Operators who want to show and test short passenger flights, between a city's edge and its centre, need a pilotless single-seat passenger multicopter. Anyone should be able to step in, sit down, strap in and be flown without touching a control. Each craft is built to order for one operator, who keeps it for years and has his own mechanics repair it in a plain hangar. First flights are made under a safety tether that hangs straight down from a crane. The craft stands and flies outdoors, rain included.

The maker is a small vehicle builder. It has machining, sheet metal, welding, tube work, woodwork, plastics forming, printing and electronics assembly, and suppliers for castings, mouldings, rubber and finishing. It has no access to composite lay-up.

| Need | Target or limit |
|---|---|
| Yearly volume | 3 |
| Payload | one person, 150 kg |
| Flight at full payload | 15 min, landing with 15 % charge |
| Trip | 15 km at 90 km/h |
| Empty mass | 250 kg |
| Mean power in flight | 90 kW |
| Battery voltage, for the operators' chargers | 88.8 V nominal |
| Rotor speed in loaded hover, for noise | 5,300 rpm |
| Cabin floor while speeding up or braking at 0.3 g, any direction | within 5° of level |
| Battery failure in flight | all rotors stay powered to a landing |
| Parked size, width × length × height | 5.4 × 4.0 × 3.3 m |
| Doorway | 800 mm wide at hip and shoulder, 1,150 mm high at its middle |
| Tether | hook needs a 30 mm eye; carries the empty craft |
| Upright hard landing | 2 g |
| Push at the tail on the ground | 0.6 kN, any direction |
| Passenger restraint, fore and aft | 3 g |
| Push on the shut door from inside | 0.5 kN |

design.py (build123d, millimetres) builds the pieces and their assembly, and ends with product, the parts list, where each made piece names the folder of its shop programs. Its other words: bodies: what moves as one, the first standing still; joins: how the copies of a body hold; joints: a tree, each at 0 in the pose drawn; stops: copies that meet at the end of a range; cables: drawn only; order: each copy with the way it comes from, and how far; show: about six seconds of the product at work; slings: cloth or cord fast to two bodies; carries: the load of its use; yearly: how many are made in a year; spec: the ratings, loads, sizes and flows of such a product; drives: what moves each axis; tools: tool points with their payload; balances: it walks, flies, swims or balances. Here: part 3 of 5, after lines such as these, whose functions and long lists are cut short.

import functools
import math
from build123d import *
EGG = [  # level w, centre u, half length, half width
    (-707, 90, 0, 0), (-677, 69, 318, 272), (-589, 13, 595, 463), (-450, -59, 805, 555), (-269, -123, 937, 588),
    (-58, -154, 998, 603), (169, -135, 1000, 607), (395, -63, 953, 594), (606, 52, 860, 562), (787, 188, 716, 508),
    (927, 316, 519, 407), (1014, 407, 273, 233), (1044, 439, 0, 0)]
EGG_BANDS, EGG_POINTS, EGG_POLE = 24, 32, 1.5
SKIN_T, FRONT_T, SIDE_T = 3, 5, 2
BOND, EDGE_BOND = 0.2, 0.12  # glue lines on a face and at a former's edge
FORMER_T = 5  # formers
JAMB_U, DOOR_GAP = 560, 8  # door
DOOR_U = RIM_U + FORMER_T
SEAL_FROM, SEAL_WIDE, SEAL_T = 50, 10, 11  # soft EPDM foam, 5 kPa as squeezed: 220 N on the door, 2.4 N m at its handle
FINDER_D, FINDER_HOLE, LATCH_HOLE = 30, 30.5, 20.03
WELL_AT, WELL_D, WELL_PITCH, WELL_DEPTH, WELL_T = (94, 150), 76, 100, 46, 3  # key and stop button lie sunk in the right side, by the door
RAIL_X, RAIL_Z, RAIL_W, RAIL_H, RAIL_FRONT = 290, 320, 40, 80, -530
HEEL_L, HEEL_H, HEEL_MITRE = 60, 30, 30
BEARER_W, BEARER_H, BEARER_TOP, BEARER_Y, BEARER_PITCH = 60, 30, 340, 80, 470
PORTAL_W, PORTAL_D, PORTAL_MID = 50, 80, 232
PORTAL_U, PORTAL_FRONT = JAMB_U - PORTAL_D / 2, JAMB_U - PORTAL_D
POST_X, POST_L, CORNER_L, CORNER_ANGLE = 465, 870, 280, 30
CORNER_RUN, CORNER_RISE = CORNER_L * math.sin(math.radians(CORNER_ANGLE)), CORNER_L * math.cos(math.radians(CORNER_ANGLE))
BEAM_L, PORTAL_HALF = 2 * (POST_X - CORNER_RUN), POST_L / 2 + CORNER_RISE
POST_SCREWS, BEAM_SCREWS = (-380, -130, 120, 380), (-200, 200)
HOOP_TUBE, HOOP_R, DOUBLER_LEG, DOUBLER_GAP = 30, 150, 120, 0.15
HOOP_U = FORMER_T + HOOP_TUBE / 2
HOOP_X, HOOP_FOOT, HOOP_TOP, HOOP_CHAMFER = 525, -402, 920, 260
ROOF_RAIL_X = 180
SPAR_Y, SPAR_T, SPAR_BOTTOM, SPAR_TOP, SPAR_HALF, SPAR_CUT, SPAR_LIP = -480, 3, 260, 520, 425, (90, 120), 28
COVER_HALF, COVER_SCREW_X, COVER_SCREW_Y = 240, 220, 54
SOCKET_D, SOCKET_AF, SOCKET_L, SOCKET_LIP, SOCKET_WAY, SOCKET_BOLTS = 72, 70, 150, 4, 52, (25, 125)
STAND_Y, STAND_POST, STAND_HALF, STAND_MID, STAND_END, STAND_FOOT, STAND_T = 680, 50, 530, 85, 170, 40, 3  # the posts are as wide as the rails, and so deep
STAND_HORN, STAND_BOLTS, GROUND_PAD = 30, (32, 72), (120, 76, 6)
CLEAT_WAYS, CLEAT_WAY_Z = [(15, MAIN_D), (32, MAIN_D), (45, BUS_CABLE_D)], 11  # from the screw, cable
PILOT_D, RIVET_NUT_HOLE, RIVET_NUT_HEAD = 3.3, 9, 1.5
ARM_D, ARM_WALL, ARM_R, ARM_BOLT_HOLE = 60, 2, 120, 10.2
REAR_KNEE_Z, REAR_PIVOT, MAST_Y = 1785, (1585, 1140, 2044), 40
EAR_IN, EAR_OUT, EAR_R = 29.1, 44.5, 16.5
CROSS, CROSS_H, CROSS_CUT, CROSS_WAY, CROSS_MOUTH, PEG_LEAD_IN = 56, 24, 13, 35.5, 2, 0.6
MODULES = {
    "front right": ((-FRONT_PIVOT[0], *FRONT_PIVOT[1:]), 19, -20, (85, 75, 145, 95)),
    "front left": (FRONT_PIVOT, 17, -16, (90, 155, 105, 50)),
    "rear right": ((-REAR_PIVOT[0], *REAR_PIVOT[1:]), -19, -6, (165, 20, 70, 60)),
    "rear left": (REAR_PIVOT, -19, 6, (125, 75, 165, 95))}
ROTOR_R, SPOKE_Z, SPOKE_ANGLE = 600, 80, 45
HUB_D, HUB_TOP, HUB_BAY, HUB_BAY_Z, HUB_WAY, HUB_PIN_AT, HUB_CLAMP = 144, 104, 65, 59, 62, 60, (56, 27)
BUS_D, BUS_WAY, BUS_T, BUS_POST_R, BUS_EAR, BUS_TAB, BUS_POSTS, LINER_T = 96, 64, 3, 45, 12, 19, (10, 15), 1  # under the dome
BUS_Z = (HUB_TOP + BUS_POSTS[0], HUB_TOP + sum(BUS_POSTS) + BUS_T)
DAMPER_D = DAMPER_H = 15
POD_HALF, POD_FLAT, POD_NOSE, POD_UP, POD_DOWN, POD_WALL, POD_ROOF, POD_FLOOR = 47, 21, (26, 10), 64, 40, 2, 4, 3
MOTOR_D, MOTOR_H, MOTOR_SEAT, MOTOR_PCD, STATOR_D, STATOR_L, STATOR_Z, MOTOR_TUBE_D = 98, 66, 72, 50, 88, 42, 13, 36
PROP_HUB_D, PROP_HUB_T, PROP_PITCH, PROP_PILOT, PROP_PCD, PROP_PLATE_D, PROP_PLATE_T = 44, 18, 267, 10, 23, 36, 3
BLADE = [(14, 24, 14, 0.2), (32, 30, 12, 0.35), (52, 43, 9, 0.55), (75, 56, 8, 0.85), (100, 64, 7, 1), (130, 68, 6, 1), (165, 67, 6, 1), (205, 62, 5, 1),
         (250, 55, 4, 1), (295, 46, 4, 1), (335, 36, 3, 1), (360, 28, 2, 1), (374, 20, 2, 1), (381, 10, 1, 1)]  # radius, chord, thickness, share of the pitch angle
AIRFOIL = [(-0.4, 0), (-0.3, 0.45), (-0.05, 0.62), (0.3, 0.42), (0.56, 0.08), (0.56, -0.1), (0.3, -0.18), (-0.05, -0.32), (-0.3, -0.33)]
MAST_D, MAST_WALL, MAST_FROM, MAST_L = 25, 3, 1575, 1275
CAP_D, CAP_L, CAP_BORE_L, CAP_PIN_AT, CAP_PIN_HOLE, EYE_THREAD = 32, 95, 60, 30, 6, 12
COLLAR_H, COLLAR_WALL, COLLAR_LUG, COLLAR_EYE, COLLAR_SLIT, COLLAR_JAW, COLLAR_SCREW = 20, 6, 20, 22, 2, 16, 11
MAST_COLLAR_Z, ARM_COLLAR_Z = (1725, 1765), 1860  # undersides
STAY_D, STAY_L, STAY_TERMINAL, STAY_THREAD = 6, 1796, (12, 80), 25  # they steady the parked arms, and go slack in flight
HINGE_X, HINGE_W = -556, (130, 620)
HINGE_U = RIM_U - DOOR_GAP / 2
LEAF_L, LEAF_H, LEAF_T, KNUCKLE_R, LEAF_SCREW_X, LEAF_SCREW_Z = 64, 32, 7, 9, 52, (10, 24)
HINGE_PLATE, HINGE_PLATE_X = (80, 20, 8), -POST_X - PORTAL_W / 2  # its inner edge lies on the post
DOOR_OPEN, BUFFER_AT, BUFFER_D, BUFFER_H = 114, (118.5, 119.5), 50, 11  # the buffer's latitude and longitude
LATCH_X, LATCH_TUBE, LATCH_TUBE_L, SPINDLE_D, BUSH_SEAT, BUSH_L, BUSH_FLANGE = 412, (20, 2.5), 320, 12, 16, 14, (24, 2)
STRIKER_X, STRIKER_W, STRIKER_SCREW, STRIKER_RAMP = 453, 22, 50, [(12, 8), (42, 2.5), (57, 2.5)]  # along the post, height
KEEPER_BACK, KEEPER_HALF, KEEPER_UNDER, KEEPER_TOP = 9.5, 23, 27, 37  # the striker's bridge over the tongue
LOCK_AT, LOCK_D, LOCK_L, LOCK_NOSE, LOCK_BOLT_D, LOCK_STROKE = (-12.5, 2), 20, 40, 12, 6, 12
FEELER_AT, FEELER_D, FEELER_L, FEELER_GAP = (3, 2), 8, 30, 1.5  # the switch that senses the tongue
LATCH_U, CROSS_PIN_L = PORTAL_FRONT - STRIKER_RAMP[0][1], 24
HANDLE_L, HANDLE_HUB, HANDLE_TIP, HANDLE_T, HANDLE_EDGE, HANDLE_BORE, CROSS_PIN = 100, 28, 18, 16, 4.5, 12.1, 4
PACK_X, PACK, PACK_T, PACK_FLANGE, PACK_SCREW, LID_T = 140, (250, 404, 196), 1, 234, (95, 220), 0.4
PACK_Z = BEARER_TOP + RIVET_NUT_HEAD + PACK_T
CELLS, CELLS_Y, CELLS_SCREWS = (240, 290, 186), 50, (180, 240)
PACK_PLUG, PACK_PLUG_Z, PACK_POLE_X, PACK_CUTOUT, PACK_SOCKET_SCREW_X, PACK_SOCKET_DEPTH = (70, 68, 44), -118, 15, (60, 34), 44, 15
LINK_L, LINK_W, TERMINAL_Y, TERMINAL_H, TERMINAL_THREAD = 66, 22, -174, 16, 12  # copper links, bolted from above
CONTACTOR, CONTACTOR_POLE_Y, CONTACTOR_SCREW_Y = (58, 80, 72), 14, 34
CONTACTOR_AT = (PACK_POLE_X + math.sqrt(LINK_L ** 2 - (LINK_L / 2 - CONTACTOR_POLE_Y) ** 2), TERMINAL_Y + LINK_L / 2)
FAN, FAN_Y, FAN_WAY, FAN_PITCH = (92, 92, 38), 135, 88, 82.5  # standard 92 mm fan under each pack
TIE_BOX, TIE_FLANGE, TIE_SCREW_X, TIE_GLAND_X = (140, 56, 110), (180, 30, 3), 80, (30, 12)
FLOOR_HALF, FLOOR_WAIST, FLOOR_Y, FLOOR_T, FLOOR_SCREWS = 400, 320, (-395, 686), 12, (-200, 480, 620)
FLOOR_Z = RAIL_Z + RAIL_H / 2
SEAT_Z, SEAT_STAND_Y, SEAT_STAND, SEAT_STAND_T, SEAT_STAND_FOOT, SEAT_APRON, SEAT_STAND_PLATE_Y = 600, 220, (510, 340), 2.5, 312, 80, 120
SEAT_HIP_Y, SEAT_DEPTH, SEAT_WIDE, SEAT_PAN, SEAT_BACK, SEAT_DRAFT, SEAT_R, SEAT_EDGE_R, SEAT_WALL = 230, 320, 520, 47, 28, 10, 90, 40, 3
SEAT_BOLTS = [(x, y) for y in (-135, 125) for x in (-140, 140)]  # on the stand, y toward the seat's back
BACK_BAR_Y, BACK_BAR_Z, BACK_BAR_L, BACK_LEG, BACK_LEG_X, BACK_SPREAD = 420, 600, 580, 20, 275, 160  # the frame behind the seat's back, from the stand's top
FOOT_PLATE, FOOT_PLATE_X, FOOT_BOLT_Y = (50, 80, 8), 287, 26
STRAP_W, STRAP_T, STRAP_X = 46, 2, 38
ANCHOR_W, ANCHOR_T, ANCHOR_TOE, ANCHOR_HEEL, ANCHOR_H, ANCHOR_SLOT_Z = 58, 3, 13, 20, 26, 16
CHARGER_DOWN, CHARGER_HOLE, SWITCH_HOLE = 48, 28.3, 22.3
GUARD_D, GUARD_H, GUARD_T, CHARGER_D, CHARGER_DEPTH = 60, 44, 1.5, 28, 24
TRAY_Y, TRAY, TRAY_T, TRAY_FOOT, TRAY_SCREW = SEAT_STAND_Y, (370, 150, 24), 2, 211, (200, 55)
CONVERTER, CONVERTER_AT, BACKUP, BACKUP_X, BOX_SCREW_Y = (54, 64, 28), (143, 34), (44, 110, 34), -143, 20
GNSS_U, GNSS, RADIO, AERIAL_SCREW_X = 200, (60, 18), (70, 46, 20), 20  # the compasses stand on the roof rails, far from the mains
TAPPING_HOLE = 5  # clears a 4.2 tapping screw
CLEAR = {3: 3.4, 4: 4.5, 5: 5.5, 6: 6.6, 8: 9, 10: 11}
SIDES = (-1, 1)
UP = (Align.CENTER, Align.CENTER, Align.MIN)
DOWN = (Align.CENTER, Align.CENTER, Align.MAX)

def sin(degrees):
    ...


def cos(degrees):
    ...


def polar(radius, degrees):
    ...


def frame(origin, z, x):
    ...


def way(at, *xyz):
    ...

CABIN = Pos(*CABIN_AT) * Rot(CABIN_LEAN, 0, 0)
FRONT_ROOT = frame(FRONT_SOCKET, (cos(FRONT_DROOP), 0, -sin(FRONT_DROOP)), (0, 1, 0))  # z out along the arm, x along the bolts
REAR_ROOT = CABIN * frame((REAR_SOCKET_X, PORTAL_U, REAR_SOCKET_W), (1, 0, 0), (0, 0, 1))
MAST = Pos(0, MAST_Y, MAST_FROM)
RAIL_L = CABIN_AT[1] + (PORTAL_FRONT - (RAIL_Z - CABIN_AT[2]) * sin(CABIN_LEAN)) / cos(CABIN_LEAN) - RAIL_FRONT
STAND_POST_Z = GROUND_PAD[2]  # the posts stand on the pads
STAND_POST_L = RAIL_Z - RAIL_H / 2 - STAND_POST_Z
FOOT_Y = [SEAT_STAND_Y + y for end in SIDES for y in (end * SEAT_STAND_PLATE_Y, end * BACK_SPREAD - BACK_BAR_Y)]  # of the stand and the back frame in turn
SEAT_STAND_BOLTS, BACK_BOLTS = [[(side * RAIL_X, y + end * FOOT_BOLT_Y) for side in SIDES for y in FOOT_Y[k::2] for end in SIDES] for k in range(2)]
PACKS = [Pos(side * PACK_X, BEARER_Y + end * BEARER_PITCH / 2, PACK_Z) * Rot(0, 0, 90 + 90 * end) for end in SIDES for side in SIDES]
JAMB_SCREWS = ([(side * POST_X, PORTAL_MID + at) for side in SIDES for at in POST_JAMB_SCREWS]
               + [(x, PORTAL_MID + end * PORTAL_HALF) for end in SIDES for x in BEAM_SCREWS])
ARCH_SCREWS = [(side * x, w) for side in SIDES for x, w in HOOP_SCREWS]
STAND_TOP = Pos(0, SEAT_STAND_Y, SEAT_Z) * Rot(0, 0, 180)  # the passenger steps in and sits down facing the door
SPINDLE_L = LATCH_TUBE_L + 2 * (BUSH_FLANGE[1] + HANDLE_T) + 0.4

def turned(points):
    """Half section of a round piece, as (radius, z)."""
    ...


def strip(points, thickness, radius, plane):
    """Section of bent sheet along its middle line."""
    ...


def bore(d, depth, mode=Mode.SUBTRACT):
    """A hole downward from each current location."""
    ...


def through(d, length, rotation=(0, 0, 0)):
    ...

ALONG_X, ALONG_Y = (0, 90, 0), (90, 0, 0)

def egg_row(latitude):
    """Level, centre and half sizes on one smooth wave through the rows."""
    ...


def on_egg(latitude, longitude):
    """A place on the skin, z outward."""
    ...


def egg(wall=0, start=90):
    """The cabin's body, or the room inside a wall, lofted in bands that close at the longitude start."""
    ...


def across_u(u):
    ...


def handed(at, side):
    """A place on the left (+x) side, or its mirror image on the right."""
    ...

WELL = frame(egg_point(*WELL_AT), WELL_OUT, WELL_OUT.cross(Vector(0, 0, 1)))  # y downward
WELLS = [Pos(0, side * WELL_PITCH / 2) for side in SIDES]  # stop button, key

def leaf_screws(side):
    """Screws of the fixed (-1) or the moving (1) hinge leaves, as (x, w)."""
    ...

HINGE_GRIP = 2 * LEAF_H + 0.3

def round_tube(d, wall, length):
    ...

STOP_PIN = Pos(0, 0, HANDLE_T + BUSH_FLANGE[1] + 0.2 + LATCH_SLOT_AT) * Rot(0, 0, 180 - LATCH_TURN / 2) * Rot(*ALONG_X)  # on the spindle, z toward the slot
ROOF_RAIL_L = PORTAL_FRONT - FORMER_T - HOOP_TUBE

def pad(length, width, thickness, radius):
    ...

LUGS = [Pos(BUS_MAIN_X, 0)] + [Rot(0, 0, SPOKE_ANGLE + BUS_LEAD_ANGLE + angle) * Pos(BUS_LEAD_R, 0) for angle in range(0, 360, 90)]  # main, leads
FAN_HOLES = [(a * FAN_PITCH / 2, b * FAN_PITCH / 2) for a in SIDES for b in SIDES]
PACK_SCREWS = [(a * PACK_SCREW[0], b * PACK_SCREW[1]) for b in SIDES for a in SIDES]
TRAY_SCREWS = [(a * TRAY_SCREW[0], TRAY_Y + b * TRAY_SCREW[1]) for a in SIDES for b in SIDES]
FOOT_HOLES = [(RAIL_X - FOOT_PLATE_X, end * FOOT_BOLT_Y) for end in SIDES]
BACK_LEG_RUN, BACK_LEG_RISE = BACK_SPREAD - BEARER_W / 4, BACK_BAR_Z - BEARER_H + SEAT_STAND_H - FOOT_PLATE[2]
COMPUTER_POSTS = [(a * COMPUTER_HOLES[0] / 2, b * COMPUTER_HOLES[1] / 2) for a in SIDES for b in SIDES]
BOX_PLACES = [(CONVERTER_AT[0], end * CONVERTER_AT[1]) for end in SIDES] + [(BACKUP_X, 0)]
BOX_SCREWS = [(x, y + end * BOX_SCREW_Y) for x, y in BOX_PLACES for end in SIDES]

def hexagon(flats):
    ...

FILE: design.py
def make_propeller(hand):
    """hand 1 turns anticlockwise seen from above."""
    sections = []
    for radius, chord, thickness, share in BLADE:
        angle = share * min(math.degrees(math.atan(PROP_PITCH / (2 * math.pi * radius))), 38)
        points = [Vector(radius, -hand * (a * chord * cos(angle) + b * thickness * sin(angle)),
                         PROP_HUB_T / 2 - a * chord * sin(angle) + b * thickness * cos(angle)) for a, b in AIRFOIL]
        sections.append(Wire([Edge.make_spline(points, periodic=True, parameters=list(range(len(points) + 1)))]))
    with BuildPart() as propeller:
        Cylinder(PROP_HUB_D / 2, PROP_HUB_T, align=UP)
        with PolarLocations(0, 2):
            add(Solid.make_loft(sections, ruled=True))
        through(PROP_PILOT + 0.1, 3 * PROP_HUB_T)
        with PolarLocations(PROP_PCD / 2, 4, 45):
            through(4.2, 3 * PROP_HUB_T)
    return propeller.part


def box_unit(size, thread, holes, depth=8):
    """A cased unit with tapped holes in its underside."""
    with BuildPart() as case:
        add(pad(*size, 4))
        chamfer(case.edges().group_by(Axis.Z)[-1], 1.5)
        with Locations(*[Pos(x, y) * Rot(180, 0, 0) for x, y in holes]):
            bore(thread, depth)
    return case.part


CELL_HOLES = [(a * CELLS_SCREWS[0] / 2, b * CELLS_SCREWS[1] / 2) for a in SIDES for b in SIDES]
CONTACTOR_HOLES = [(0, side * CONTACTOR_SCREW_Y) for side in SIDES]
BOX_HOLES = [(0, end * BOX_SCREW_Y) for end in SIDES]
AERIAL_HOLES = [(side * AERIAL_SCREW_X, 0) for side in SIDES]
POLE_Z = PACK_PLUG_Z + PACK[2] - PACK_T  # all terminals face up at this height above the case's floor
CELL_POLES = [(side * PACK_POLE_X, TERMINAL_Y + LINK_L - CELLS_Y) for side in SIDES]
CELL_FAN_HOLES = [(x, FAN_Y - CELLS_Y + y) for x, y in FAN_HOLES]
CONTACTOR_POLES = [(0, side * CONTACTOR_POLE_Y) for side in SIDES]
SOCKET_POLES = [(side * PACK_POLE_X, 0, -PACK[1] / 2 - TERMINAL_Y) for side in SIDES]


def make_battery_module():
    with BuildPart() as module:
        add(box_unit(CELLS, 6, CELL_HOLES, 12))
        with Locations((0, -10, CELLS[2] / 2 + 5)):
            with GridLocations(19, 1, 12, 1):
                Box(2, CELLS[1], CELLS[2] - 22, mode=Mode.SUBTRACT)  # air passes between the pairs of cells
        with Locations((0, FAN_Y - CELLS_Y)):
            through(FAN_WAY, 40)
        with Locations(*CELL_FAN_HOLES):
            through(4, 16)
        with Locations(*[(x, y, POLE_Z) for x, y in CELL_POLES]):
            Box(LINK_W, 2 * (-CELLS[1] / 2 - CELL_POLES[0][1]), TERMINAL_H, align=DOWN)
            bore(8, TERMINAL_THREAD)
    return module.part


def make_contactor():
    with BuildPart() as contactor:
        add(box_unit((*CONTACTOR[:2], 12), 5, CONTACTOR_HOLES, 10))
        Cylinder(CONTACTOR[0] / 2 - 2, CONTACTOR[2], align=UP)
        with Locations(*[(x, y, POLE_Z) for x, y in CONTACTOR_POLES]):
            bore(LINK_W - 4, TERMINAL_H, Mode.ADD)
            bore(8, TERMINAL_THREAD)
    return contactor.part


def make_pack_fan():
    with BuildPart() as fan:
        add(pad(*FAN, 5))
        through(FAN_WAY, 3 * FAN[2])
        Cylinder(FAN_WAY / 4, FAN[2], align=UP)
        with Locations((0, 0, FAN[2])):
            with GridLocations(10, 1, 8, 1):
                Box(1.5, FAN_WAY, 2, align=DOWN)
        with Locations(*FAN_HOLES):
            through(CLEAR[4], 3 * FAN[2])
    return fan.part


def make_tie_box():
    with BuildPart() as box:
        add(pad(*TIE_BOX, 6))
        add(pad(*TIE_FLANGE, 6))
        with GridLocations(2 * TIE_SCREW_X, 1, 2, 1):
            through(TAPPING_HOLE, 3 * TIE_FLANGE[2])
    return box.part


def make_pack_socket():
    with BuildPart() as socket:
        with Locations(Pos(0, 0, -PACK_T) * Rot(180, 0, 0)):
            add(pad(2 * PACK_SOCKET_SCREW_X + 16, PACK_PLUG[2] + 6, 8, 6))
            add(pad(PACK_PLUG[0], PACK_PLUG[2], PACK_SOCKET_DEPTH, 7))
            add(pad(*PACK_CUTOUT, PACK_SOCKET_DEPTH - 3, 4), mode=Mode.SUBTRACT)
            with GridLocations(2 * PACK_SOCKET_SCREW_X, 1, 2, 1):
                through(5, 16)
        with Locations(*[Pos(at) * Rot(-90, 0, 0) for at in SOCKET_POLES]):
            Box(LINK_W, LINK_W + 2, TERMINAL_H, align=DOWN)
            bore(8, TERMINAL_THREAD)
    return socket.part


def make_pack_plug():
    with BuildPart() as plug:
        add(pad(PACK_PLUG[0], PACK_PLUG[2], PACK_PLUG[1], 7))
        with Locations(Rot(180, 0, 0)):
            add(pad(*PACK_CUTOUT, PACK_T + PACK_SOCKET_DEPTH - 3, 4))
    return plug.part


def make_converter():
    with BuildPart() as converter:
        add(box_unit(CONVERTER, 4, BOX_HOLES))
        with Locations((0, 0, CONVERTER[2])):
            with GridLocations(6, 1, 7, 1):
                Box(3, CONVERTER[1], 10, mode=Mode.SUBTRACT)  # fins
    return converter.part


def make_backup_battery():
    return box_unit(BACKUP, 4, BOX_HOLES)


def make_radio():
    with BuildPart() as radio:
        add(box_unit(RADIO, 4, AERIAL_HOLES))
        with Locations((24, 0, RADIO[2])):
            Cone(5, 3, 90, align=UP)  # aerial
    return radio.part


def make_satellite_receiver():
    with BuildPart() as receiver:
        Cylinder(GNSS[0] / 2, GNSS[1], align=UP)
        fillet(receiver.edges().group_by(Axis.Z)[-1], 7)
        with Locations(*[Pos(x, y) * Rot(180, 0, 0) for x, y in AERIAL_HOLES]):
            bore(4, 8)
    return receiver.part


def make_range_finder():
    with BuildPart() as finder:
        revolve(turned([(0, -SKIN_T), (11, -SKIN_T), (11, -SKIN_T - 2), (FINDER_D / 2, -SKIN_T - 2), (FINDER_D / 2, 0),
                        (21, 0), (21, 38), (19, 40), (0, 40)]), Axis.Z)
    return finder.part


def make_door_buffer():
    """Meets the rear arm when the door is open; drawn as it lies on the curved skin."""
    with BuildPart() as buffer:
        revolve(turned([(0, -3), (BUFFER_D / 2, -3), (BUFFER_D / 2, 2), (BUFFER_D / 2 - BUFFER_H, BUFFER_H), (0, BUFFER_H)]), Axis.Z)
        add(on_egg(*BUFFER_AT).inverse() * egg(BOND, 0), mode=Mode.SUBTRACT)
    return buffer.part


def make_mast_seal():
    inside = MAST_D / 2 - 0.5  # it is stretched onto the mast
    with BuildPart() as ring:
        revolve(turned([(inside, 1.5), (14.5, 1.5), (16.5, 0), (17.5, 0), (15.2, 2.6), (16.4, 2.6), (16, 6), (inside, 6)]), Axis.Z)
    return ring.part


def make_stay():
    """Sheathed wire rope, with a tapped terminal swaged on each end."""
    d, length = STAY_TERMINAL
    end = [(d / 2, 0), (d / 2, length - 10), (STAY_D / 2, length)]
    with BuildPart() as stay:
        revolve(turned([(0, 0), *end, *[(r, STAY_L - z) for r, z in end[::-1]], (0, STAY_L)]), Axis.Z)
        with Locations(Pos(0, 0, STAY_L), Rot(180, 0, 0)):
            bore(8, STAY_THREAD)
    return stay.part


def make_stop_guard():
    with BuildPart() as guard:
        add(round_tube(GUARD_D, GUARD_T, GUARD_H))
        add(round_tube(GUARD_D, (GUARD_D - SWITCH_HOLE) / 2, GUARD_T))
    return guard.part


def make_charging_socket():
    with BuildPart() as socket:
        revolve(turned([(0, -CHARGER_DEPTH), (CHARGER_D / 2, -CHARGER_DEPTH), (CHARGER_D / 2, 0), (19, 0), (19, 3), (15, 3), (15, 13), (14, 14), (0, 14)]), Axis.Z)
        with Locations((0, 0, 14)):
            with PolarLocations(9, 8):
                bore(3, 12)  # sunk contacts, two for each pack
    return socket.part


def make_charging_socket_nut():
    with BuildPart() as nut:
        extrude(hexagon(34), 5)
        through(CHARGER_D, 12)
    return nut.part


def make_door_switch():
    with BuildPart() as switch:
        Cylinder(FEELER_D / 2, FEELER_L, align=UP)
        chamfer(switch.edges().filter_by(GeomType.CIRCLE), 0.5)
    return switch.part


def make_door_lock_body():
    with BuildPart() as body:
        Cylinder(LOCK_D / 2, LOCK_L, align=UP)
        bore(LOCK_NOSE, KEEPER_TOP - KEEPER_UNDER, Mode.ADD)
        with Locations((0, 0, LOCK_L / 2)):
            bore(LOCK_BOLT_D + 0.1, LOCK_L)
    return body.part


def make_door_lock_bolt():
    with BuildPart() as bolt:
        with Locations((0, 0, LOCK_L / 2)):
            bore(LOCK_BOLT_D, LOCK_L / 2 + KEEPER_TOP - KEEPER_UNDER + 1, Mode.ADD)
        chamfer(bolt.edges().group_by(Axis.Z)[0], 0.5)
    return bolt.part


def make_cable_cleat():
    with BuildPart() as cleat:
        with Locations((0, -21)):
            add(pad(14, 58, 21, 2))
        with Locations((0, -CLEAT_WAYS[0][0], CLEAT_WAY_Z)):
            Box(14, 58, 0.4, align=(Align.CENTER, Align.MAX, Align.CENTER), mode=Mode.SUBTRACT)  # it opens here
        for out, d in CLEAT_WAYS:
            with Locations((0, -out, CLEAT_WAY_Z)):
                through(d + 0.4, 14, ALONG_X)
        with Locations((0, 0, 21)):
            bore(4.5, 21)
            bore(9, 16)
    return cleat.part


def make_harness_anchor():
    middle = [(-ANCHOR_TOE, ANCHOR_T / 2), (ANCHOR_HEEL, ANCHOR_T / 2), (ANCHOR_HEEL, ANCHOR_H)]
    with BuildPart() as anchor:
        extrude(strip(middle, ANCHOR_T, ANCHOR_T, Plane.XZ), ANCHOR_W / 2, both=True)
        through(CLEAR[8], 3 * ANCHOR_T)
        with Locations((ANCHOR_HEEL, 0, ANCHOR_SLOT_Z - STRAP_T / 2)):
            Box(2 * ANCHOR_T, STRAP_W + 1, 2 * STRAP_T, mode=Mode.SUBTRACT)
    return anchor.part


def make_harness():
    """Lap belt and shoulder straps on one rotary buckle, in the seat stand's axes; each end is looped through its anchor and sewn back."""
    x, y = SEAT_BOLTS[-1]
    pan = SEAT_WALL + STRAP_T / 2
    loop = lambda bolt, base: [(bolt + ANCHOR_HEEL + out, base + ANCHOR_SLOT_Z + up) for out, up in ((-3, 18), (-3, 0), (3, 0), (3, 24))]
    lap = loop(x, SEAT_WALL) + [(x + 36, pan + 100), (100, pan + 180)]
    shoulder = loop(BACK_BAR_Y, BACK_BAR_Z) + [(425, 680), (350, 675), (y + 50, pan + 195), (y, pan + 184)]
    with BuildPart() as harness:
        extrude(strip(lap + [(-a, b) for a, b in lap[::-1]], STRAP_T, 1, Plane.XZ.offset(-y)), STRAP_W / 2, both=True)
        with Locations((0, y, pan + 176)):
            add(pad(2 * STRAP_X + STRAP_W + 4, 56, 12, 8))
            Cylinder(26, 24, align=UP)  # buckle
        for side in SIDES:
            extrude(strip(shoulder, STRAP_T, 1, Plane.YZ.offset(side * STRAP_X)), STRAP_W / 2, both=True)
    return harness.part


# ---------------------------------------------------------------- catalogue units, to their data sheets

NEEDLE_BEARING_BORE = 16  # shaft diameter, inside the needles
NEEDLE_BEARING_OD = 22  # outside diameter, once pressed in
NEEDLE_BEARING_L = 12  # width
NEEDLE_BEARING_NEEDLE = 2  # needle diameter
NEEDLE_BEARING_N = 22  # needles
NEEDLE_BEARING_WALL = 1.0  # cup wall


def make_needle_bearing_cup():
    with BuildPart() as cup:
        Cylinder(NEEDLE_BEARING_OD / 2, NEEDLE_BEARING_L)
        fillet(cup.edges().filter_by(GeomType.CIRCLE), 0.8 * NEEDLE_BEARING_WALL)  # drawn and rolled over
        Cylinder(NEEDLE_BEARING_OD / 2 - NEEDLE_BEARING_WALL, NEEDLE_BEARING_L - 2 * NEEDLE_BEARING_WALL, mode=Mode.SUBTRACT)
        Cylinder(NEEDLE_BEARING_BORE / 2 + 0.2 * NEEDLE_BEARING_NEEDLE, NEEDLE_BEARING_L, mode=Mode.SUBTRACT)  # the lips keep the cage in
    return Pos(0, 0, NEEDLE_BEARING_L / 2) * cup.part


def make_needle_bearing_needles():
    middle, room = (NEEDLE_BEARING_BORE + NEEDLE_BEARING_NEEDLE) / 2, NEEDLE_BEARING_L - 2 * NEEDLE_BEARING_WALL
    with BuildPart() as needles:
        Cylinder(middle + 0.25 * NEEDLE_BEARING_NEEDLE, room - 0.2)  # the cage
        Cylinder(middle - 0.2 * NEEDLE_BEARING_NEEDLE, room, mode=Mode.SUBTRACT)
        with PolarLocations(middle, NEEDLE_BEARING_N):
            Cylinder(NEEDLE_BEARING_NEEDLE / 2 - 0.01, room - 0.4 * NEEDLE_BEARING_NEEDLE - 0.6)
    return Pos(0, 0, NEEDLE_BEARING_L / 2) * needles.part


INTERNAL_CIRCLIP_T = 1  # ring thickness
INTERNAL_CIRCLIP_LUG = 4.2  # height of the lugs, across the ring
INTERNAL_CIRCLIP_B = 2.5  # ring's width opposite the gap
INTERNAL_CIRCLIP_HOLE = 2  # plier holes
INTERNAL_CIRCLIP_GROOVE = 23  # groove diameter
INTERNAL_CIRCLIP_GAP = 5.1  # gap between the lugs, fitted

def make_internal_circlip_ring():
    outer = INTERNAL_CIRCLIP_GROOVE / 2  # it presses on the groove's floor
    reach, across = outer - INTERNAL_CIRCLIP_LUG + INTERNAL_CIRCLIP_HOLE, INTERNAL_CIRCLIP_GAP / 2 + INTERNAL_CIRCLIP_HOLE  # a plier hole from the middle of the ring, and of the gap
    turn = math.asin(across / reach)
    with BuildPart() as ring:
        with BuildSketch() as flat:
            Circle(outer + INTERNAL_CIRCLIP_B)
            with Locations((0, -0.2 * INTERNAL_CIRCLIP_B)):
                Circle(outer - 0.8 * INTERNAL_CIRCLIP_B, mode=Mode.SUBTRACT)  # off centre: the ring thins towards its lugs
            with Locations(Location((0, 0, 0), (0, 0, math.degrees(turn)))):
                with Locations((-INTERNAL_CIRCLIP_GAP / 4, -outer)):
                    Rectangle(2 * INTERNAL_CIRCLIP_HOLE + INTERNAL_CIRCLIP_GAP / 2, 2 * INTERNAL_CIRCLIP_LUG)
            mirror(about=Plane.YZ)
            Circle(outer, mode=Mode.INTERSECT)
            Rectangle(INTERNAL_CIRCLIP_GAP, 2 * outer, align=(Align.CENTER, Align.MAX), mode=Mode.SUBTRACT)
            fillet(flat.vertices(), 0.2 * INTERNAL_CIRCLIP_B)
            with Locations(*[(side * across, -reach * math.cos(turn)) for side in (-1, 1)]):
                Circle(INTERNAL_CIRCLIP_HOLE / 2, mode=Mode.SUBTRACT)  # for the pliers
        extrude(amount=INTERNAL_CIRCLIP_T)
    return ring.part


ROD_END_D = 8  # bore in the ball (H7)
ROD_END_TH = 8  # thread
ROD_END_PITCH = 1.25  # thread pitch
ROD_END_B = 12  # ball width
ROD_END_C = 9  # eye width
ROD_END_HEAD = 24  # eye diameter
ROD_END_BALL = 15.88  # ball diameter
ROD_END_H = 42  # ball's centre to the end of the stud
ROD_END_TL = 25  # thread length


def make_rod_end_body():
    with BuildPart() as body:
        with Locations(Location((0, 0, 0), (90, 0, 0))):
            Cylinder(ROD_END_HEAD / 2, ROD_END_C)
        fillet(body.edges().filter_by(GeomType.CIRCLE), ROD_END_C * 0.15)
        with BuildSketch(Plane.XZ):  # half of the neck and stud, turned about z
            with BuildLine():
                Polyline((0, -ROD_END_BALL / 4 - ROD_END_HEAD / 4), (ROD_END_TH * 0.58, -ROD_END_BALL / 4 - ROD_END_HEAD / 4), (ROD_END_TH * 0.56, -ROD_END_HEAD / 2 - ROD_END_PITCH), (ROD_END_TH / 2, ROD_END_TL - ROD_END_H), (ROD_END_TH / 2, ROD_END_PITCH - ROD_END_H), (ROD_END_TH / 2 - ROD_END_PITCH * 0.7, -ROD_END_H), (0, -ROD_END_H), close=True)
            make_face()
        revolve(axis=Axis.Z)
        with Locations(Location((0, ROD_END_C / 2, 0), (90, 0, 0)), Location((0, -ROD_END_C / 2, 0), (90, 0, 0))):
            Cylinder(ROD_END_BALL * 0.35 + ROD_END_HEAD * 0.15, ROD_END_C * 0.1, mode=Mode.SUBTRACT)  # the race lies a little below the eye's faces
        Sphere(ROD_END_BALL / 2 + 0.03, mode=Mode.SUBTRACT)
    return body.part


def make_rod_end_ball():
    with BuildPart() as ball:
        Sphere(ROD_END_BALL / 2)
        Box(ROD_END_BALL, ROD_END_B, ROD_END_BALL, mode=Mode.INTERSECT)
        with Locations(Location((0, 0, 0), (90, 0, 0))):
            Cylinder(ROD_END_D / 2, ROD_END_B, mode=Mode.SUBTRACT)
    return ball.part


EYE_BOLT_D = 12  # thread, major diameter
EYE_BOLT_PITCH = 1.75  # thread pitch
EYE_BOLT_L = 20.5  # thread length below the collar
EYE_BOLT_COLLAR = 30  # collar diameter
EYE_BOLT_E = 10  # collar height
EYE_BOLT_OUTER = 54  # ring, outer diameter
EYE_BOLT_INNER = 30  # ring, inner diameter
EYE_BOLT_H = 53  # from the seat to the ring's top


def make_eye_bolt_bolt():
    wire = (EYE_BOLT_OUTER - EYE_BOLT_INNER) / 2
    middle = EYE_BOLT_H - EYE_BOLT_OUTER / 2
    with BuildPart() as bolt:
        Cylinder(EYE_BOLT_D / 2, EYE_BOLT_L, align=(Align.CENTER, Align.CENTER, Align.MAX))
        chamfer(bolt.faces().sort_by(Axis.Z)[0].edges(), EYE_BOLT_PITCH * 0.6)
        # the collar rises as a cone into the ring
        Cylinder(EYE_BOLT_COLLAR / 2, 0.45 * EYE_BOLT_E, align=(Align.CENTER, Align.CENTER, Align.MIN))
        with Locations((0, 0, 0.45 * EYE_BOLT_E)):
            Cone(0.49 * EYE_BOLT_COLLAR, 0.28 * wire, 0.55 * EYE_BOLT_E, align=(Align.CENTER, Align.CENTER, Align.MIN))
        with Locations(Location((0, 0, middle), (90, 0, 0))):
            Torus(EYE_BOLT_OUTER / 2 - wire / 2, wire / 2)
    return bolt.part


HANDLE_PIN_D = 4  # nominal diameter: that of the drilled hole
HANDLE_PIN_L = 24  # length
HANDLE_PIN_WALL = 0.8  # wall thickness
HANDLE_PIN_CHAMFER = 0.75  # length of the tapered ends
HANDLE_PIN_SLOT = 0.48  # slot width, fitted


def make_handle_pin_pin():
    with BuildPart() as pin:
        with Locations((0, 0, -HANDLE_PIN_L / 2)):
            Cylinder(HANDLE_PIN_D / 2, HANDLE_PIN_L)
            chamfer(pin.edges().filter_by(GeomType.CIRCLE), HANDLE_PIN_CHAMFER, 0.5 * HANDLE_PIN_WALL)
            Cylinder(HANDLE_PIN_D / 2 - HANDLE_PIN_WALL, HANDLE_PIN_L, mode=Mode.SUBTRACT)
        with Locations((0, -HANDLE_PIN_D / 2, -HANDLE_PIN_L / 2)):
            Box(HANDLE_PIN_SLOT, HANDLE_PIN_D, HANDLE_PIN_L, mode=Mode.SUBTRACT)
    return pin.part


LATCH_PIN_D = 4  # nominal diameter: that of the drilled hole
LATCH_PIN_L = 16  # length
LATCH_PIN_WALL = 0.8  # wall thickness
LATCH_PIN_CHAMFER = 0.75  # length of the tapered ends
LATCH_PIN_SLOT = 0.48  # slot width, fitted


def make_latch_pin_pin():
    with BuildPart() as pin:
        with Locations((0, 0, -LATCH_PIN_L / 2)):
            Cylinder(LATCH_PIN_D / 2, LATCH_PIN_L)
            chamfer(pin.edges().filter_by(GeomType.CIRCLE), LATCH_PIN_CHAMFER, 0.5 * LATCH_PIN_WALL)
            Cylinder(LATCH_PIN_D / 2 - LATCH_PIN_WALL, LATCH_PIN_L, mode=Mode.SUBTRACT)
        with Locations((0, -LATCH_PIN_D / 2, -LATCH_PIN_L / 2)):
            Box(LATCH_PIN_SLOT, LATCH_PIN_D, LATCH_PIN_L, mode=Mode.SUBTRACT)
    return pin.part


CAP_PIN_D = 6  # nominal diameter: that of the drilled hole
CAP_PIN_L = 30  # length
CAP_PIN_WALL = 1.2  # wall thickness
CAP_PIN_CHAMFER = 1.3  # length of the tapered ends
CAP_PIN_SLOT = 0.72  # slot width, fitted


def make_cap_pin_pin():
    with BuildPart() as pin:
        with Locations((0, 0, -CAP_PIN_L / 2)):
            Cylinder(CAP_PIN_D / 2, CAP_PIN_L)
            chamfer(pin.edges().filter_by(GeomType.CIRCLE), CAP_PIN_CHAMFER, 0.5 * CAP_PIN_WALL)
            Cylinder(CAP_PIN_D / 2 - CAP_PIN_WALL, CAP_PIN_L, mode=Mode.SUBTRACT)
        with Locations((0, -CAP_PIN_D / 2, -CAP_PIN_L / 2)):
            Box(CAP_PIN_SLOT, CAP_PIN_D, CAP_PIN_L, mode=Mode.SUBTRACT)
    return pin.part


STOP_D = 22  # threaded body in the hole
STOP_COLLAR = 29.5  # collar diameter
STOP_COLLAR_H = 11  # collar height
STOP_HEAD = 40  # mushroom head diameter
STOP_HEAD_H = 19  # head height
STOP_RISE = 39  # head's top above the panel, without a key
STOP_TRAVEL = 5  # travel to the latch
STOP_KEY_D = 0  # lock barrel in the head, 0 for twist release
STOP_PANEL = 2  # panel thickness that it is drawn for
STOP_MAX_PANEL = 5  # thickest panel
STOP_NUT = 29  # fixing ring diameter
STOP_NUT_H = 6  # fixing ring height
STOP_DEEP = 47  # depth behind the panel's front, without solder tabs
STOP_BLOCK_W = 10  # width of one contact block
STOP_BLOCK_L = 38  # length of the contact blocks
STOP_BLOCKS = 2  # contact blocks side by side
STOP_SCREW = 5.5  # head of a terminal screw, turned from behind (0: solder tabs)
STOP_TERM_W = 0  # solder tab's width (0: screw terminals)
STOP_TERM_T = 0  # solder tab's thickness
STOP_TERM_L = 0  # solder tab's length


def make_stop_body():
    with BuildPart() as body:
        Cylinder(STOP_COLLAR / 2, STOP_COLLAR_H, align=(Align.CENTER, Align.CENTER, Align.MIN))
        fillet(body.edges().group_by(Axis.Z)[-1], 1.2)
        Cylinder(STOP_D / 2, STOP_MAX_PANEL + STOP_NUT_H + 2, rotation=(180, 0, 0), align=(Align.CENTER, Align.CENTER, Align.MIN))
        with Locations((0, 0, STOP_COLLAR_H)):
            Cylinder(0.41 * STOP_D + 0.15, 2 * STOP_TRAVEL + 2, mode=Mode.SUBTRACT)  # the head's stem slides here
    return body.part


def make_stop_head():
    with BuildPart() as head:
        with Locations((0, 0, STOP_RISE - STOP_HEAD_H / 2)):
            Cylinder(STOP_HEAD / 2, STOP_HEAD_H)
        fillet(head.edges().group_by(Axis.Z)[-1], 0.5 * STOP_HEAD_H)
        fillet(head.edges().group_by(Axis.Z)[0], 1.5)
        with Locations((0, 0, STOP_COLLAR_H - 0.8)):
            Cylinder(0.41 * STOP_D, STOP_RISE - STOP_COLLAR_H - 2, align=(Align.CENTER, Align.CENTER, Align.MIN))
        if STOP_KEY_D:
            with Locations((0, 0, STOP_RISE - 1)):
                Cylinder(STOP_KEY_D / 2, 5, align=(Align.CENTER, Align.CENTER, Align.MIN))
            with Locations((0, 0, STOP_RISE + 4)):
                Box(2, 0.55 * STOP_KEY_D, 6, mode=Mode.SUBTRACT)  # keyway
        else:
            with BuildSketch(Plane.XY.offset(STOP_RISE)):  # arrows that show the way to turn
                for a in (0, 120, 240):
                    SlotArc(CenterArc((0, 0), 0.19 * STOP_HEAD, a, 60), 0.035 * STOP_HEAD)
                    with Locations(Location((0.19 * STOP_HEAD * math.cos(math.radians(a)), 0.19 * STOP_HEAD * math.sin(math.radians(a)), 0), (0, 0, a + 30))):
                        RegularPolygon(0.07 * STOP_HEAD, 3)
            extrude(amount=-0.7, mode=Mode.SUBTRACT)
    return head.part


def make_stop_nut():
    with BuildPart() as nut:
        with Locations((0, 0, -STOP_PANEL - STOP_NUT_H / 2)):
            Cylinder(STOP_NUT / 2, STOP_NUT_H)
            with PolarLocations(STOP_NUT / 2, 12):
                Cylinder(0.05 * STOP_NUT, STOP_NUT_H, mode=Mode.SUBTRACT)
            Cylinder(STOP_D / 2, STOP_NUT_H, mode=Mode.SUBTRACT)
    return nut.part


def make_stop_contacts():
    top = -STOP_MAX_PANEL - STOP_NUT_H - 2
    with BuildPart() as contacts:
        with Locations((0, 0, top - 3)):
            Box(STOP_COLLAR, STOP_COLLAR, 6)  # coupling on the body's end
        fillet(contacts.edges().filter_by(Axis.Z), 2)
        with Locations((0, 0, (top - 6 - STOP_DEEP) / 2)):
            with GridLocations(STOP_BLOCK_W, 0, STOP_BLOCKS, 1):
                Box(STOP_BLOCK_W - 0.3, STOP_BLOCK_L, STOP_DEEP + top - 6)
        if STOP_SCREW:
            with GridLocations(STOP_BLOCK_W, STOP_BLOCK_L, STOP_BLOCKS, 2):
                with Locations((0, 0, 8 - STOP_DEEP)):
                    Box(4.5, 12, 4.5, mode=Mode.SUBTRACT)  # the wire goes in at the block's end
            with GridLocations(STOP_BLOCK_W, STOP_BLOCK_L - 10, STOP_BLOCKS, 2):
                with Locations((0, 0, -STOP_DEEP)):
                    Cylinder(STOP_SCREW / 2 + 0.5, 6, mode=Mode.SUBTRACT)
                with Locations((0, 0, 2.2 - STOP_DEEP)):
                    Cylinder(STOP_SCREW / 2, 2.4)  # terminal screw, sunk
                with Locations((0, 0, 1 - STOP_DEEP)):
                    Box(STOP_SCREW, 1, 1.6, mode=Mode.SUBTRACT)
        else:
            with Locations((0, 0, -STOP_DEEP - STOP_TERM_L / 2)):
                with GridLocations(STOP_BLOCK_W, STOP_BLOCK_L - 1.6 * STOP_TERM_W, STOP_BLOCKS, 2):
                    Box(STOP_TERM_W, STOP_TERM_T, STOP_TERM_L)
    return contacts.part


KEY_BEZEL = 30  # bezel diameter
KEY_RIM = 9  # bezel height above the panel
KEY_FACE = 19  # diameter of the turning part in the bezel
KEY_TALL = 42  # highest point above the panel
KEY_DRAWN = 45  # pointer as drawn, left of upright
KEY_PANEL = 2  # panel thickness that the nut is drawn for
KEY_BLOCKS = 2  # contact blocks, side by side
KEY_DEPTH = 45  # depth behind the panel's front, without wires


def make_key_head():
    with BuildPart() as head:
        with Locations((0, 0, KEY_RIM / 2)):
            Cylinder(KEY_BEZEL / 2, KEY_RIM)
        chamfer(head.edges().group_by(Axis.Z)[-1], 1.5)
        with Locations((0, 0, -8)):
            Cylinder(11, 16)  # M22 barrel through the panel
        with Locations((0, 11.5, -0.4 * KEY_PANEL)):
            Box(3, 2.4, 0.8 * KEY_PANEL)  # lug that sits in the hole's notch
        with Locations((0, 0, KEY_RIM / 2 + 1)):
            Cylinder(KEY_FACE / 2 + 0.15, KEY_RIM - 2, mode=Mode.SUBTRACT)  # pocket for the turning part
        with Locations((0, 0, -9)):
            Cylinder(8, 14, mode=Mode.SUBTRACT)
        with Locations((0, 0, -15)):
            Box(4, 22, 2, mode=Mode.SUBTRACT)  # slots for the carrier's lugs
    return head.part


def make_key_nut():
    with BuildPart() as nut:
        with Locations((0, 0, -KEY_PANEL - 2.5)):
            Cylinder(14.3, 5)
            Cylinder(11, 5, mode=Mode.SUBTRACT)
            with PolarLocations(14.6, 12):
                Cylinder(1.2, 5, mode=Mode.SUBTRACT)  # grips for the ring spanner
    return nut.part


def make_key_lock():
    with BuildPart() as lock:
        with Locations((0, 0, KEY_RIM / 2 + 1.75)):
            Cylinder(KEY_FACE / 2, KEY_RIM - 0.5)
        chamfer(lock.edges().group_by(Axis.Z)[-1], 0.6)
        with Locations((0, 0, (KEY_RIM + KEY_TALL) / 2 - 6)):
            Box(2, 8, KEY_TALL - KEY_RIM - 12)  # the key's blade
        with BuildSketch(Plane.YZ):
            with Locations((0, KEY_TALL - 10)):
                RectangleRounded(24, 20, 7)
            with Locations((0, KEY_TALL - 5)):
                Circle(2.5, mode=Mode.SUBTRACT)  # for a key ring
        extrude(amount=1, both=True)
    return lock.part.rotate(Axis.Z, KEY_DRAWN)


def make_key_contacts():
    deep = KEY_DEPTH - 20
    with BuildPart() as block:
        with Locations((0, 0, -16)):
            Box(30, 34, 8)  # carrier, clamped on the barrel
        with Locations((0, 0, -14)):
            Cylinder(11.05, 4, mode=Mode.SUBTRACT)
        with Locations((0, 0, -15.1)):
            Box(3.9, 23, 1.8)  # lugs
        with Locations((0, 0, -20 - deep / 2)):
            with GridLocations(20, 1, KEY_BLOCKS, 1):
                Box(9.8, 40, deep)
        with Locations((0, 0, -KEY_DEPTH)):
            with GridLocations(20, 30, KEY_BLOCKS, 2):
                Cylinder(3.3, 8, mode=Mode.SUBTRACT)
        with Locations((0, 0, -KEY_DEPTH + 3)):
            with GridLocations(20, 30, KEY_BLOCKS, 2):
                Cylinder(2.9, 2)  # terminal screws
                with Locations((0, 0, -1)):
                    Box(5, 0.8, 1.2, mode=Mode.SUBTRACT)
        with Locations((0, 0, -KEY_DEPTH + 8)):
            with GridLocations(20, 40, KEY_BLOCKS, 2):
                Box(5, 8, 4, mode=Mode.SUBTRACT)  # wire entries
    return block.part

# ---------------------------------------------------------------- where the copies stand

FLIP = Rot(180, 0, 0)
QUARTERS = range(0, 360, 90)


def each(places, *offsets):
    return [at * offset for at in places for offset in offsets]


def spots(points, z=0, turn=Rot(0, 0, 0)):
    return [Pos(p[0], p[1], z) * turn for p in map(tuple, points)]


def on_former(u, points=((0, 0),)):
    """Places on a cross plane of the cabin, z forward."""
    return [CABIN * across_u(u).location * Pos(x, w) for x, w in points]


def portal_member(x, w, outward, hand=1):
    return CABIN * frame((x, PORTAL_U, PORTAL_MID + w), (0, hand, 0), (-hand * sin(outward), 0, hand * cos(outward)))


PIVOTS = [Pos(*pivot) for pivot, *_ in MODULES.values()]
CROSSES = [Pos(*pivot) * Rot(pitch, 0, 0) for pivot, pitch, *_ in MODULES.values()]
HUBS = [Pos(*pivot) * Rot(pitch, roll, 0) for pivot, pitch, roll, _ in MODULES.values()]
UPPER_YOKE = FLIP * Rot(0, 0, 90)
YOKES = [at for pivot, hub in zip(PIVOTS, HUBS) for at in (pivot, hub * UPPER_YOKE)]
EARS = each(YOKES, Rot(0, 90, 0), Rot(0, -90, 0))
SENSORS = each(EARS[::2], Pos(0, 0, EAR_OUT))
JOURNALS = each(CROSSES, *[Rot(0, 0, angle) * Rot(0, 90, 0) * Pos(0, 0, CROSS / 2) for angle in (0, 180, 270, 90)])
LEANS = [way(hub, 0, 0, 1) for hub in HUBS]
BELLOWS_TILTS = [lean.get_angle(Vector(0, 0, 1)) for lean in LEANS]
BELLOWS = [pivot * Rot(0, 0, math.degrees(math.atan2(lean.Y, lean.X))) for pivot, lean in zip(PIVOTS, LEANS)]
CLAMPS = each(HUBS, Rot(0, 0, SPOKE_ANGLE))
SPOKES = each(CLAMPS, *[Rot(0, 0, angle) * Pos(0, 0, SPOKE_Z) for angle in QUARTERS])
PODS = each(SPOKES, Pos(ROTOR_R, 0, 0))
MOTORS = each(PODS, Pos(0, 0, POD_UP))
BLADE_ANGLES = [blade - SPOKE_ANGLE - angle for *_, blades in MODULES.values() for blade, angle in zip(blades, QUARTERS)]
ROTORS = [motor * Rot(0, 0, angle) for motor, angle in zip(MOTORS, BLADE_ANGLES)]
PROPELLERS = each(ROTORS, Pos(0, 0, MOTOR_SEAT))
BUS_POST_PLACES = [polar(BUS_POST_R, angle) for angle in QUARTERS]
BUSBARS = each(HUBS, Pos(0, 0, BUS_Z[0]), Pos(0, 0, BUS_Z[1] + BUS_T) * Rot(0, 180, 0))
MAIN_LUGS, LEAD_LUGS = [each(HUBS, *[Pos(0, 0, z + BUS_T) * handed(at, pole) for z, pole in zip(BUS_Z, (1, -1)) for at in lugs]) for lugs in (LUGS[:1], LUGS[1:])]
RELIEFS = each(HUBS, Pos(0, 0, HUB_BAY_Z), Pos(0, 0, HUB_BAY_Z) * Rot(0, 0, 180))

ROOTS = [handed(root, side) for root in (FRONT_ROOT, REAR_ROOT) for side in SIDES]
ARM_BOLTS = [root * Pos(0, 0, z) * Rot(0, turn, 0) for root, turn in zip(ROOTS, (90, 90, -90, -90)) for z in SOCKET_BOLTS]
ARM_GRIP = [SOCKET_AF / 2 + SPAR_T] * 4 + [SOCKET_AF / 2] * 4
SPARS = [Pos(0, SPAR_Y, 0) * Rot(0, 0, angle) * Pos(0, SOCKET_AF / 2, 0) for angle in (0, 180)]
COVER = Pos(0, SPAR_Y, SPAR_TOP)
RADIO_AT = COVER * Pos(0, 0, TRAY_T)
ROOF_RAILS = [CABIN * Pos(side * ROOF_RAIL_X, PORTAL_FRONT - ROOF_RAIL_L / 2, HOOP_TOP) * Rot(0, 0, 90) for side in SIDES]
RECEIVERS = [CABIN * Pos(side * ROOF_RAIL_X, GNSS_U, HOOP_TOP + HOOP_TUBE / 2) * Rot(0, 0, 90) for side in SIDES]
STAND_FACE = STAND_Y + STAND_POST / 2
STAND_BOLT_PLACES = [frame((side * RAIL_X, STAND_FACE + STAND_T, z), (0, 1, 0), (1, 0, 0)) for side in SIDES for z in STAND_BOLTS]
CLEATS = [CABIN * frame((side * POST_X, PORTAL_FRONT, PORTAL_MID + at), (0, -1, 0), (0, 0, side)) for side in SIDES for at in POST_SCREWS[:2]]

PACK_FLOORS = each(PACKS, Pos(0, 0, PACK_T - PACK[2]))
PACK_SOCKETS = each(PACKS, Pos(0, -PACK[1] / 2, PACK_PLUG_Z) * Rot(90, 0, 0))
CELL_PLACES = each(PACK_FLOORS, Pos(0, CELLS_Y))
CONTACTORS = each(PACK_FLOORS, Pos(*CONTACTOR_AT))
LINKS = [[Vector(x, y, PACK_PLUG_Z) for x, y in ends] for ends in (  # cells to socket, cells to contactor, contactor to socket
    [(-PACK_POLE_X, TERMINAL_Y + LINK_L), (-PACK_POLE_X, TERMINAL_Y)],
    [(PACK_POLE_X, TERMINAL_Y + LINK_L), (CONTACTOR_AT[0], CONTACTOR_AT[1] + CONTACTOR_POLE_Y)],
    [(CONTACTOR_AT[0], CONTACTOR_AT[1] - CONTACTOR_POLE_Y), (PACK_POLE_X, TERMINAL_Y)])]
FANS = each(PACKS, Pos(0, FAN_Y, -PACK[2]) * FLIP)
TIE_BOXES = [Pos(0, BEARER_Y + end * BEARER_PITCH, BEARER_TOP - BEARER_H) * FLIP for end in SIDES]
TRAY_TOP = Pos(0, TRAY_Y, FLOOR_Z + FLOOR_T + TRAY[2])
APRON = STAND_TOP * frame((0, -SEAT_STAND[1] / 2, -CHARGER_DOWN), (0, -1, 0), (1, 0, 0))
BACK_BAR = STAND_TOP * Pos(0, BACK_BAR_Y, BACK_BAR_Z - BEARER_H / 2)
FEET = [Pos(side * FOOT_PLATE_X, y, FLOOR_Z + FLOOR_T + lift + FOOT_PLATE[2] / 2) * Rot(0, 0, 90 - 90 * side)
        for k, lift in enumerate((SEAT_STAND_T, 0)) for side in SIDES for y in FOOT_Y[k::2]]
ANCHORS = ([STAND_TOP * Pos(x, y, SEAT_WALL) * Rot(0, 0, 180 * (x < 0)) for x, y in SEAT_BOLTS[2:]]
           + [BACK_BAR * Pos(side * STRAP_X, 0, BEARER_H / 2) * Rot(0, 0, 90) for side in SIDES])
STOP_BUTTON, KEY_SWITCH = [CABIN * WELL * at * Pos(0, 0, lift - WELL_DEPTH) for at, lift in zip(WELLS, (GUARD_T, 0))]
SEAT_BACK_FACE = STAND_TOP * Pos(0, SEAT_HIP_Y) * Rot(SEAT_PAN + SEAT_BACK, 0, 0) * Pos(0, 0, SEAT_WALL)

HINGES = [CABIN * Pos(HINGE_X, HINGE_U, w) for w in HINGE_W]
LEAVES = HINGES + each(HINGES, FLIP)
LATCH = CABIN * frame((LATCH_X, LATCH_U, PORTAL_MID), (0, 1, 0), (1, 0, 0))
STRIKER = CABIN * frame((STRIKER_X, PORTAL_FRONT, PORTAL_MID), (0, -1, 0), (0, 0, 1))
LATCH_TUBE_AT = LATCH * Pos(0, 0, BUSH_FLANGE[1] + 0.2)
HANDLES = [LATCH * Pos(0, 0, -HANDLE_T), LATCH * Pos(0, 0, SPINDLE_L - 2 * HANDLE_T)]


def stay_layout(pivot, mast_z):
    """Both collars, turned toward each other, and the centres of the stay's two balls."""
    heading = math.degrees(math.atan2(pivot[1] - MAST_Y, pivot[0]))
    collars = [Pos(0, MAST_Y, mast_z) * Rot(0, 0, heading), Pos(*pivot[:2], ARM_COLLAR_Z) * Rot(0, 0, heading + 180)]
    return collars, [at * Pos(d / 2 + COLLAR_EYE, 0, COLLAR_H + ROD_END_B / 2) for at, d in zip(collars, (MAST_D, ARM_D))]


STAYS = [stay_layout(MODULES[name][0], z) for name, z in zip(("rear right", "rear left"), MAST_COLLAR_Z)]
COLLARS = [at for collars, _ in STAYS for at in collars]
BALLS = [at for _, balls in STAYS for at in balls]
ROD_ENDS = [frame(a.position, a.position - b.position, (a.position - b.position).cross(Vector(0, 0, 1)))
            for _, balls in STAYS for a, b in (balls, balls[::-1])]
STAY_GAPS = [((a.position - b.position).length - STAY_L) / 2 for _, (a, b) in STAYS for _ in range(2)]
STAY_MOUTHS = [at * Pos(0, 0, -gap) for at, gap in zip(ROD_ENDS, STAY_GAPS)]
CAP = MAST * Pos(0, 0, MAST_L - CAP_BORE_L)

PLACES = {
    # frame
    "Rail": [frame((side * RAIL_X, RAIL_FRONT + RAIL_L / 2, RAIL_Z), (1, 0, 0), (0, 1, 0)) for side in SIDES],
    "Rail heel": [CABIN * frame((side * RAIL_X, PORTAL_FRONT + HEEL_L / 2, PORTAL_MID - PORTAL_HALF - (PORTAL_W + HEEL_H) / 2), (1, 0, 0), (0, 1, 0)) for side in SIDES],
    "End bearer": [Pos(0, BEARER_Y + end * BEARER_PITCH, BEARER_TOP - BEARER_H / 2) * Rot(0, 0, 90 + 90 * end) for end in SIDES],
    "Middle bearer": [Pos(0, BEARER_Y, BEARER_TOP - BEARER_H / 2)],
    "Portal beam": [portal_member(0, end * PORTAL_HALF, end * 90) for end in SIDES],
    "Portal corner": [portal_member(side * (POST_X - CORNER_RUN / 2), end * (POST_L + CORNER_RISE) / 2, 90 - side * (90 - end * CORNER_ANGLE), side * end)
                      for end in SIDES for side in SIDES],
    "Door post": [portal_member(side * POST_X, 0, 90 - side * 90, side) for side in SIDES],
    "Hoop": on_former(HOOP_U),
    "Hoop doubler": each(on_former(HOOP_U, [(0, HOOP_TOP - HOOP_TUBE - DOUBLER_GAP)]), Rot(0, 180, 0), Rot(0, 0, 0)),
    "Roof rail": ROOF_RAILS,
    "Spar plate": SPARS,
    "Arm socket": ROOTS,
    "Stand post": [frame((side * RAIL_X, STAND_Y, STAND_POST_Z + STAND_POST_L / 2), (0, 1, 0), (0, 0, 1)) for side in SIDES],
    "Rivet nut": each(PACKS, *spots(PACK_SCREWS, BEARER_TOP - PACK_Z)) + spots(SEAT_STAND_BOLTS + BACK_BOLTS, FLOOR_Z),
    "Tail stand": [Pos(0, STAND_FACE, 0)],
    "Ground pad": [Pos(side * RAIL_X, STAND_FACE - STAND_POST + GROUND_PAD[1] / 2, 0) for side in SIDES],
    "Stand bolt": STAND_BOLT_PLACES,
    "Stand nut": each(STAND_BOLT_PLACES, Pos(0, 0, -STAND_T - STAND_POST) * FLIP),
    "Cable cleat": CLEATS,
    "Cleat screw": each(CLEATS, Pos(0, 0, 5)),
    # skin
    "Sill former": [CABIN * Pos(0, 0, -FORMER_T)],
    "Arch former": on_former(FORMER_T),
    "Jamb former": on_former(JAMB_U + FORMER_T),
    "Switch well": [CABIN * WELL],
    "Former screw": on_former(0, ARCH_SCREWS) + each(on_former(JAMB_U + FORMER_T, JAMB_SCREWS), FLIP),
    # door
    "Door rim": on_former(DOOR_U),
    "Door seal": on_former(JAMB_U + FORMER_T + SEAL_T),
    "Hinge leaf": LEAVES,
    "Hinge plate": [CABIN * frame((HINGE_PLATE_X - HINGE_PLATE[1] / 2, u + side * HINGE_PLATE[2] / 2, w + side * sum(LEAF_SCREW_Z) / 2), (0, -1, 0), (0, 0, 1))
                    for side, u in zip(SIDES, (JAMB_U, DOOR_U)) for w in HINGE_W],
    "Hinge screw": on_former(JAMB_U - HINGE_PLATE[2], leaf_screws(-1)) + each(on_former(DOOR_U + HINGE_PLATE[2], leaf_screws(1)), FLIP),
    "Door buffer": [CABIN * on_egg(*BUFFER_AT)],
    "Latch striker": [STRIKER],
    "Striker screw": [STRIKER * Pos(side * STRIKER_SCREW, 0, STRIKER_RAMP[-1][1]) for side in SIDES],
    "Hinge pin": each(HINGES, Pos(0, 0, HINGE_GRIP / 2)),
    "Hinge clip": each(HINGES, Pos(0, 0, -HINGE_GRIP / 2 - 0.75)),
    "Latch tube": [LATCH_TUBE_AT],
    "Latch bush": [LATCH_TUBE_AT * FLIP, LATCH_TUBE_AT * Pos(0, 0, LATCH_TUBE_L)],
    "Latch spindle": HANDLES[:1],
    "Latch handle": HANDLES,
    "Handle pin": each(HANDLES, Pos(0, -CROSS_PIN_L / 2, HANDLE_T / 2) * Rot(*ALONG_Y)),
    "Latch stop pin": [HANDLES[0] * STOP_PIN * Pos(0, 0, LATCH_PIN_L - SPINDLE_D / 2) * Rot(0, 0, 90)],
    "Door switch": [STRIKER * Pos(*FEELER_AT, STRIKER_RAMP[0][1] + HANDLE_T + FEELER_GAP)],
    "Door lock body": [STRIKER * Pos(*LOCK_AT, KEEPER_TOP)],
    "Door lock bolt": [STRIKER * Pos(*LOCK_AT, KEEPER_TOP)],
    # batteries
    "Pack case": PACKS,
    "Pack lid": PACKS,
    "Pack screw": each(PACKS, *spots(PACK_SCREWS, LID_T)),
    "Battery module": CELL_PLACES,
    "Battery screw": each(CELL_PLACES, *spots(CELL_HOLES, -PACK_T, FLIP)),
    "Contactor": CONTACTORS,
    "Contactor screw": each(CONTACTORS, *spots(CONTACTOR_HOLES, -PACK_T, FLIP)),
    "Pack socket": PACK_SOCKETS,
    "Pack plug": PACK_SOCKETS,
    "Socket screw": each(PACK_SOCKETS, *[Pos(side * PACK_SOCKET_SCREW_X, 0) for side in SIDES]),
    "Pack link": each(PACKS, *[frame((a + b) / 2, (0, 0, 1), b - a) for a, b in LINKS]),
    "Link screw": each(PACKS, *spots([end for ends in LINKS for end in ends], PACK_PLUG_Z + BUS_T)),
    "Pack fan": FANS,
    "Fan screw": each(FANS, *spots(FAN_HOLES, FAN[2])),
    "Tie box": TIE_BOXES,
    "Tie box screw": each(TIE_BOXES, *[Pos(side * TIE_SCREW_X, 0, TIE_FLANGE[2]) for side in SIDES]),
    # floor, avionics and seat
    "Floor": [Pos(0, 0, FLOOR_Z)],
    "Floor screw": spots([(side * RAIL_X, y) for side in SIDES for y in FLOOR_SCREWS], FLOOR_Z + FLOOR_T),
    "Avionics tray": [TRAY_TOP],
    "Tray screw": spots(TRAY_SCREWS, FLOOR_Z + FLOOR_T + TRAY_T),
    "Flight computer": [TRAY_TOP * Pos(0, 0, DAMPER_H)],
    "Damper nut": each([TRAY_TOP], *spots(COMPUTER_POSTS, -TRAY_T, FLIP)),
    "Converter": each([TRAY_TOP], *spots(BOX_PLACES[:2])),
    "Backup battery": each([TRAY_TOP], *spots(BOX_PLACES[2:])),
    "Unit screw": each([TRAY_TOP], *spots(BOX_SCREWS, -TRAY_T, FLIP)),
    "Spar cover": [COVER],
    "Cover screw": [COVER * Pos(a * COVER_SCREW_X, b * COVER_SCREW_Y, TRAY_T) for a in SIDES for b in SIDES],
    "Satellite receiver": RECEIVERS,
    "Receiver screw": each(RECEIVERS, *spots(AERIAL_HOLES, -HOOP_TUBE, FLIP)),
    "Radio": [RADIO_AT],
    "Radio screw": each([RADIO_AT], *spots(AERIAL_HOLES, -TRAY_T, FLIP)),
    "Range finder": [CABIN * Pos(0, EGG[0][1], egg_row(EGG_POLE)[0] + SKIN_T)],

    "Seat spacer": spots(SEAT_STAND_BOLTS + BACK_BOLTS, FLOOR_Z + RIVET_NUT_HEAD),
    "Seat stand": [STAND_TOP],
    "Foot plate": FEET,
    "Seat stand screw": each(FEET, *spots(FOOT_HOLES, FOOT_PLATE[2] / 2)),
    "Back leg": [frame((side * BACK_LEG_X, BACK_BAR.position.Y + end * (BACK_SPREAD - BACK_LEG_RUN / 2), FLOOR_Z + FLOOR_T + FOOT_PLATE[2] + BACK_LEG_RISE / 2),
                       (-end, 0, 0), (0, -end * BACK_LEG_RUN, BACK_LEG_RISE)) for side in SIDES for end in SIDES],
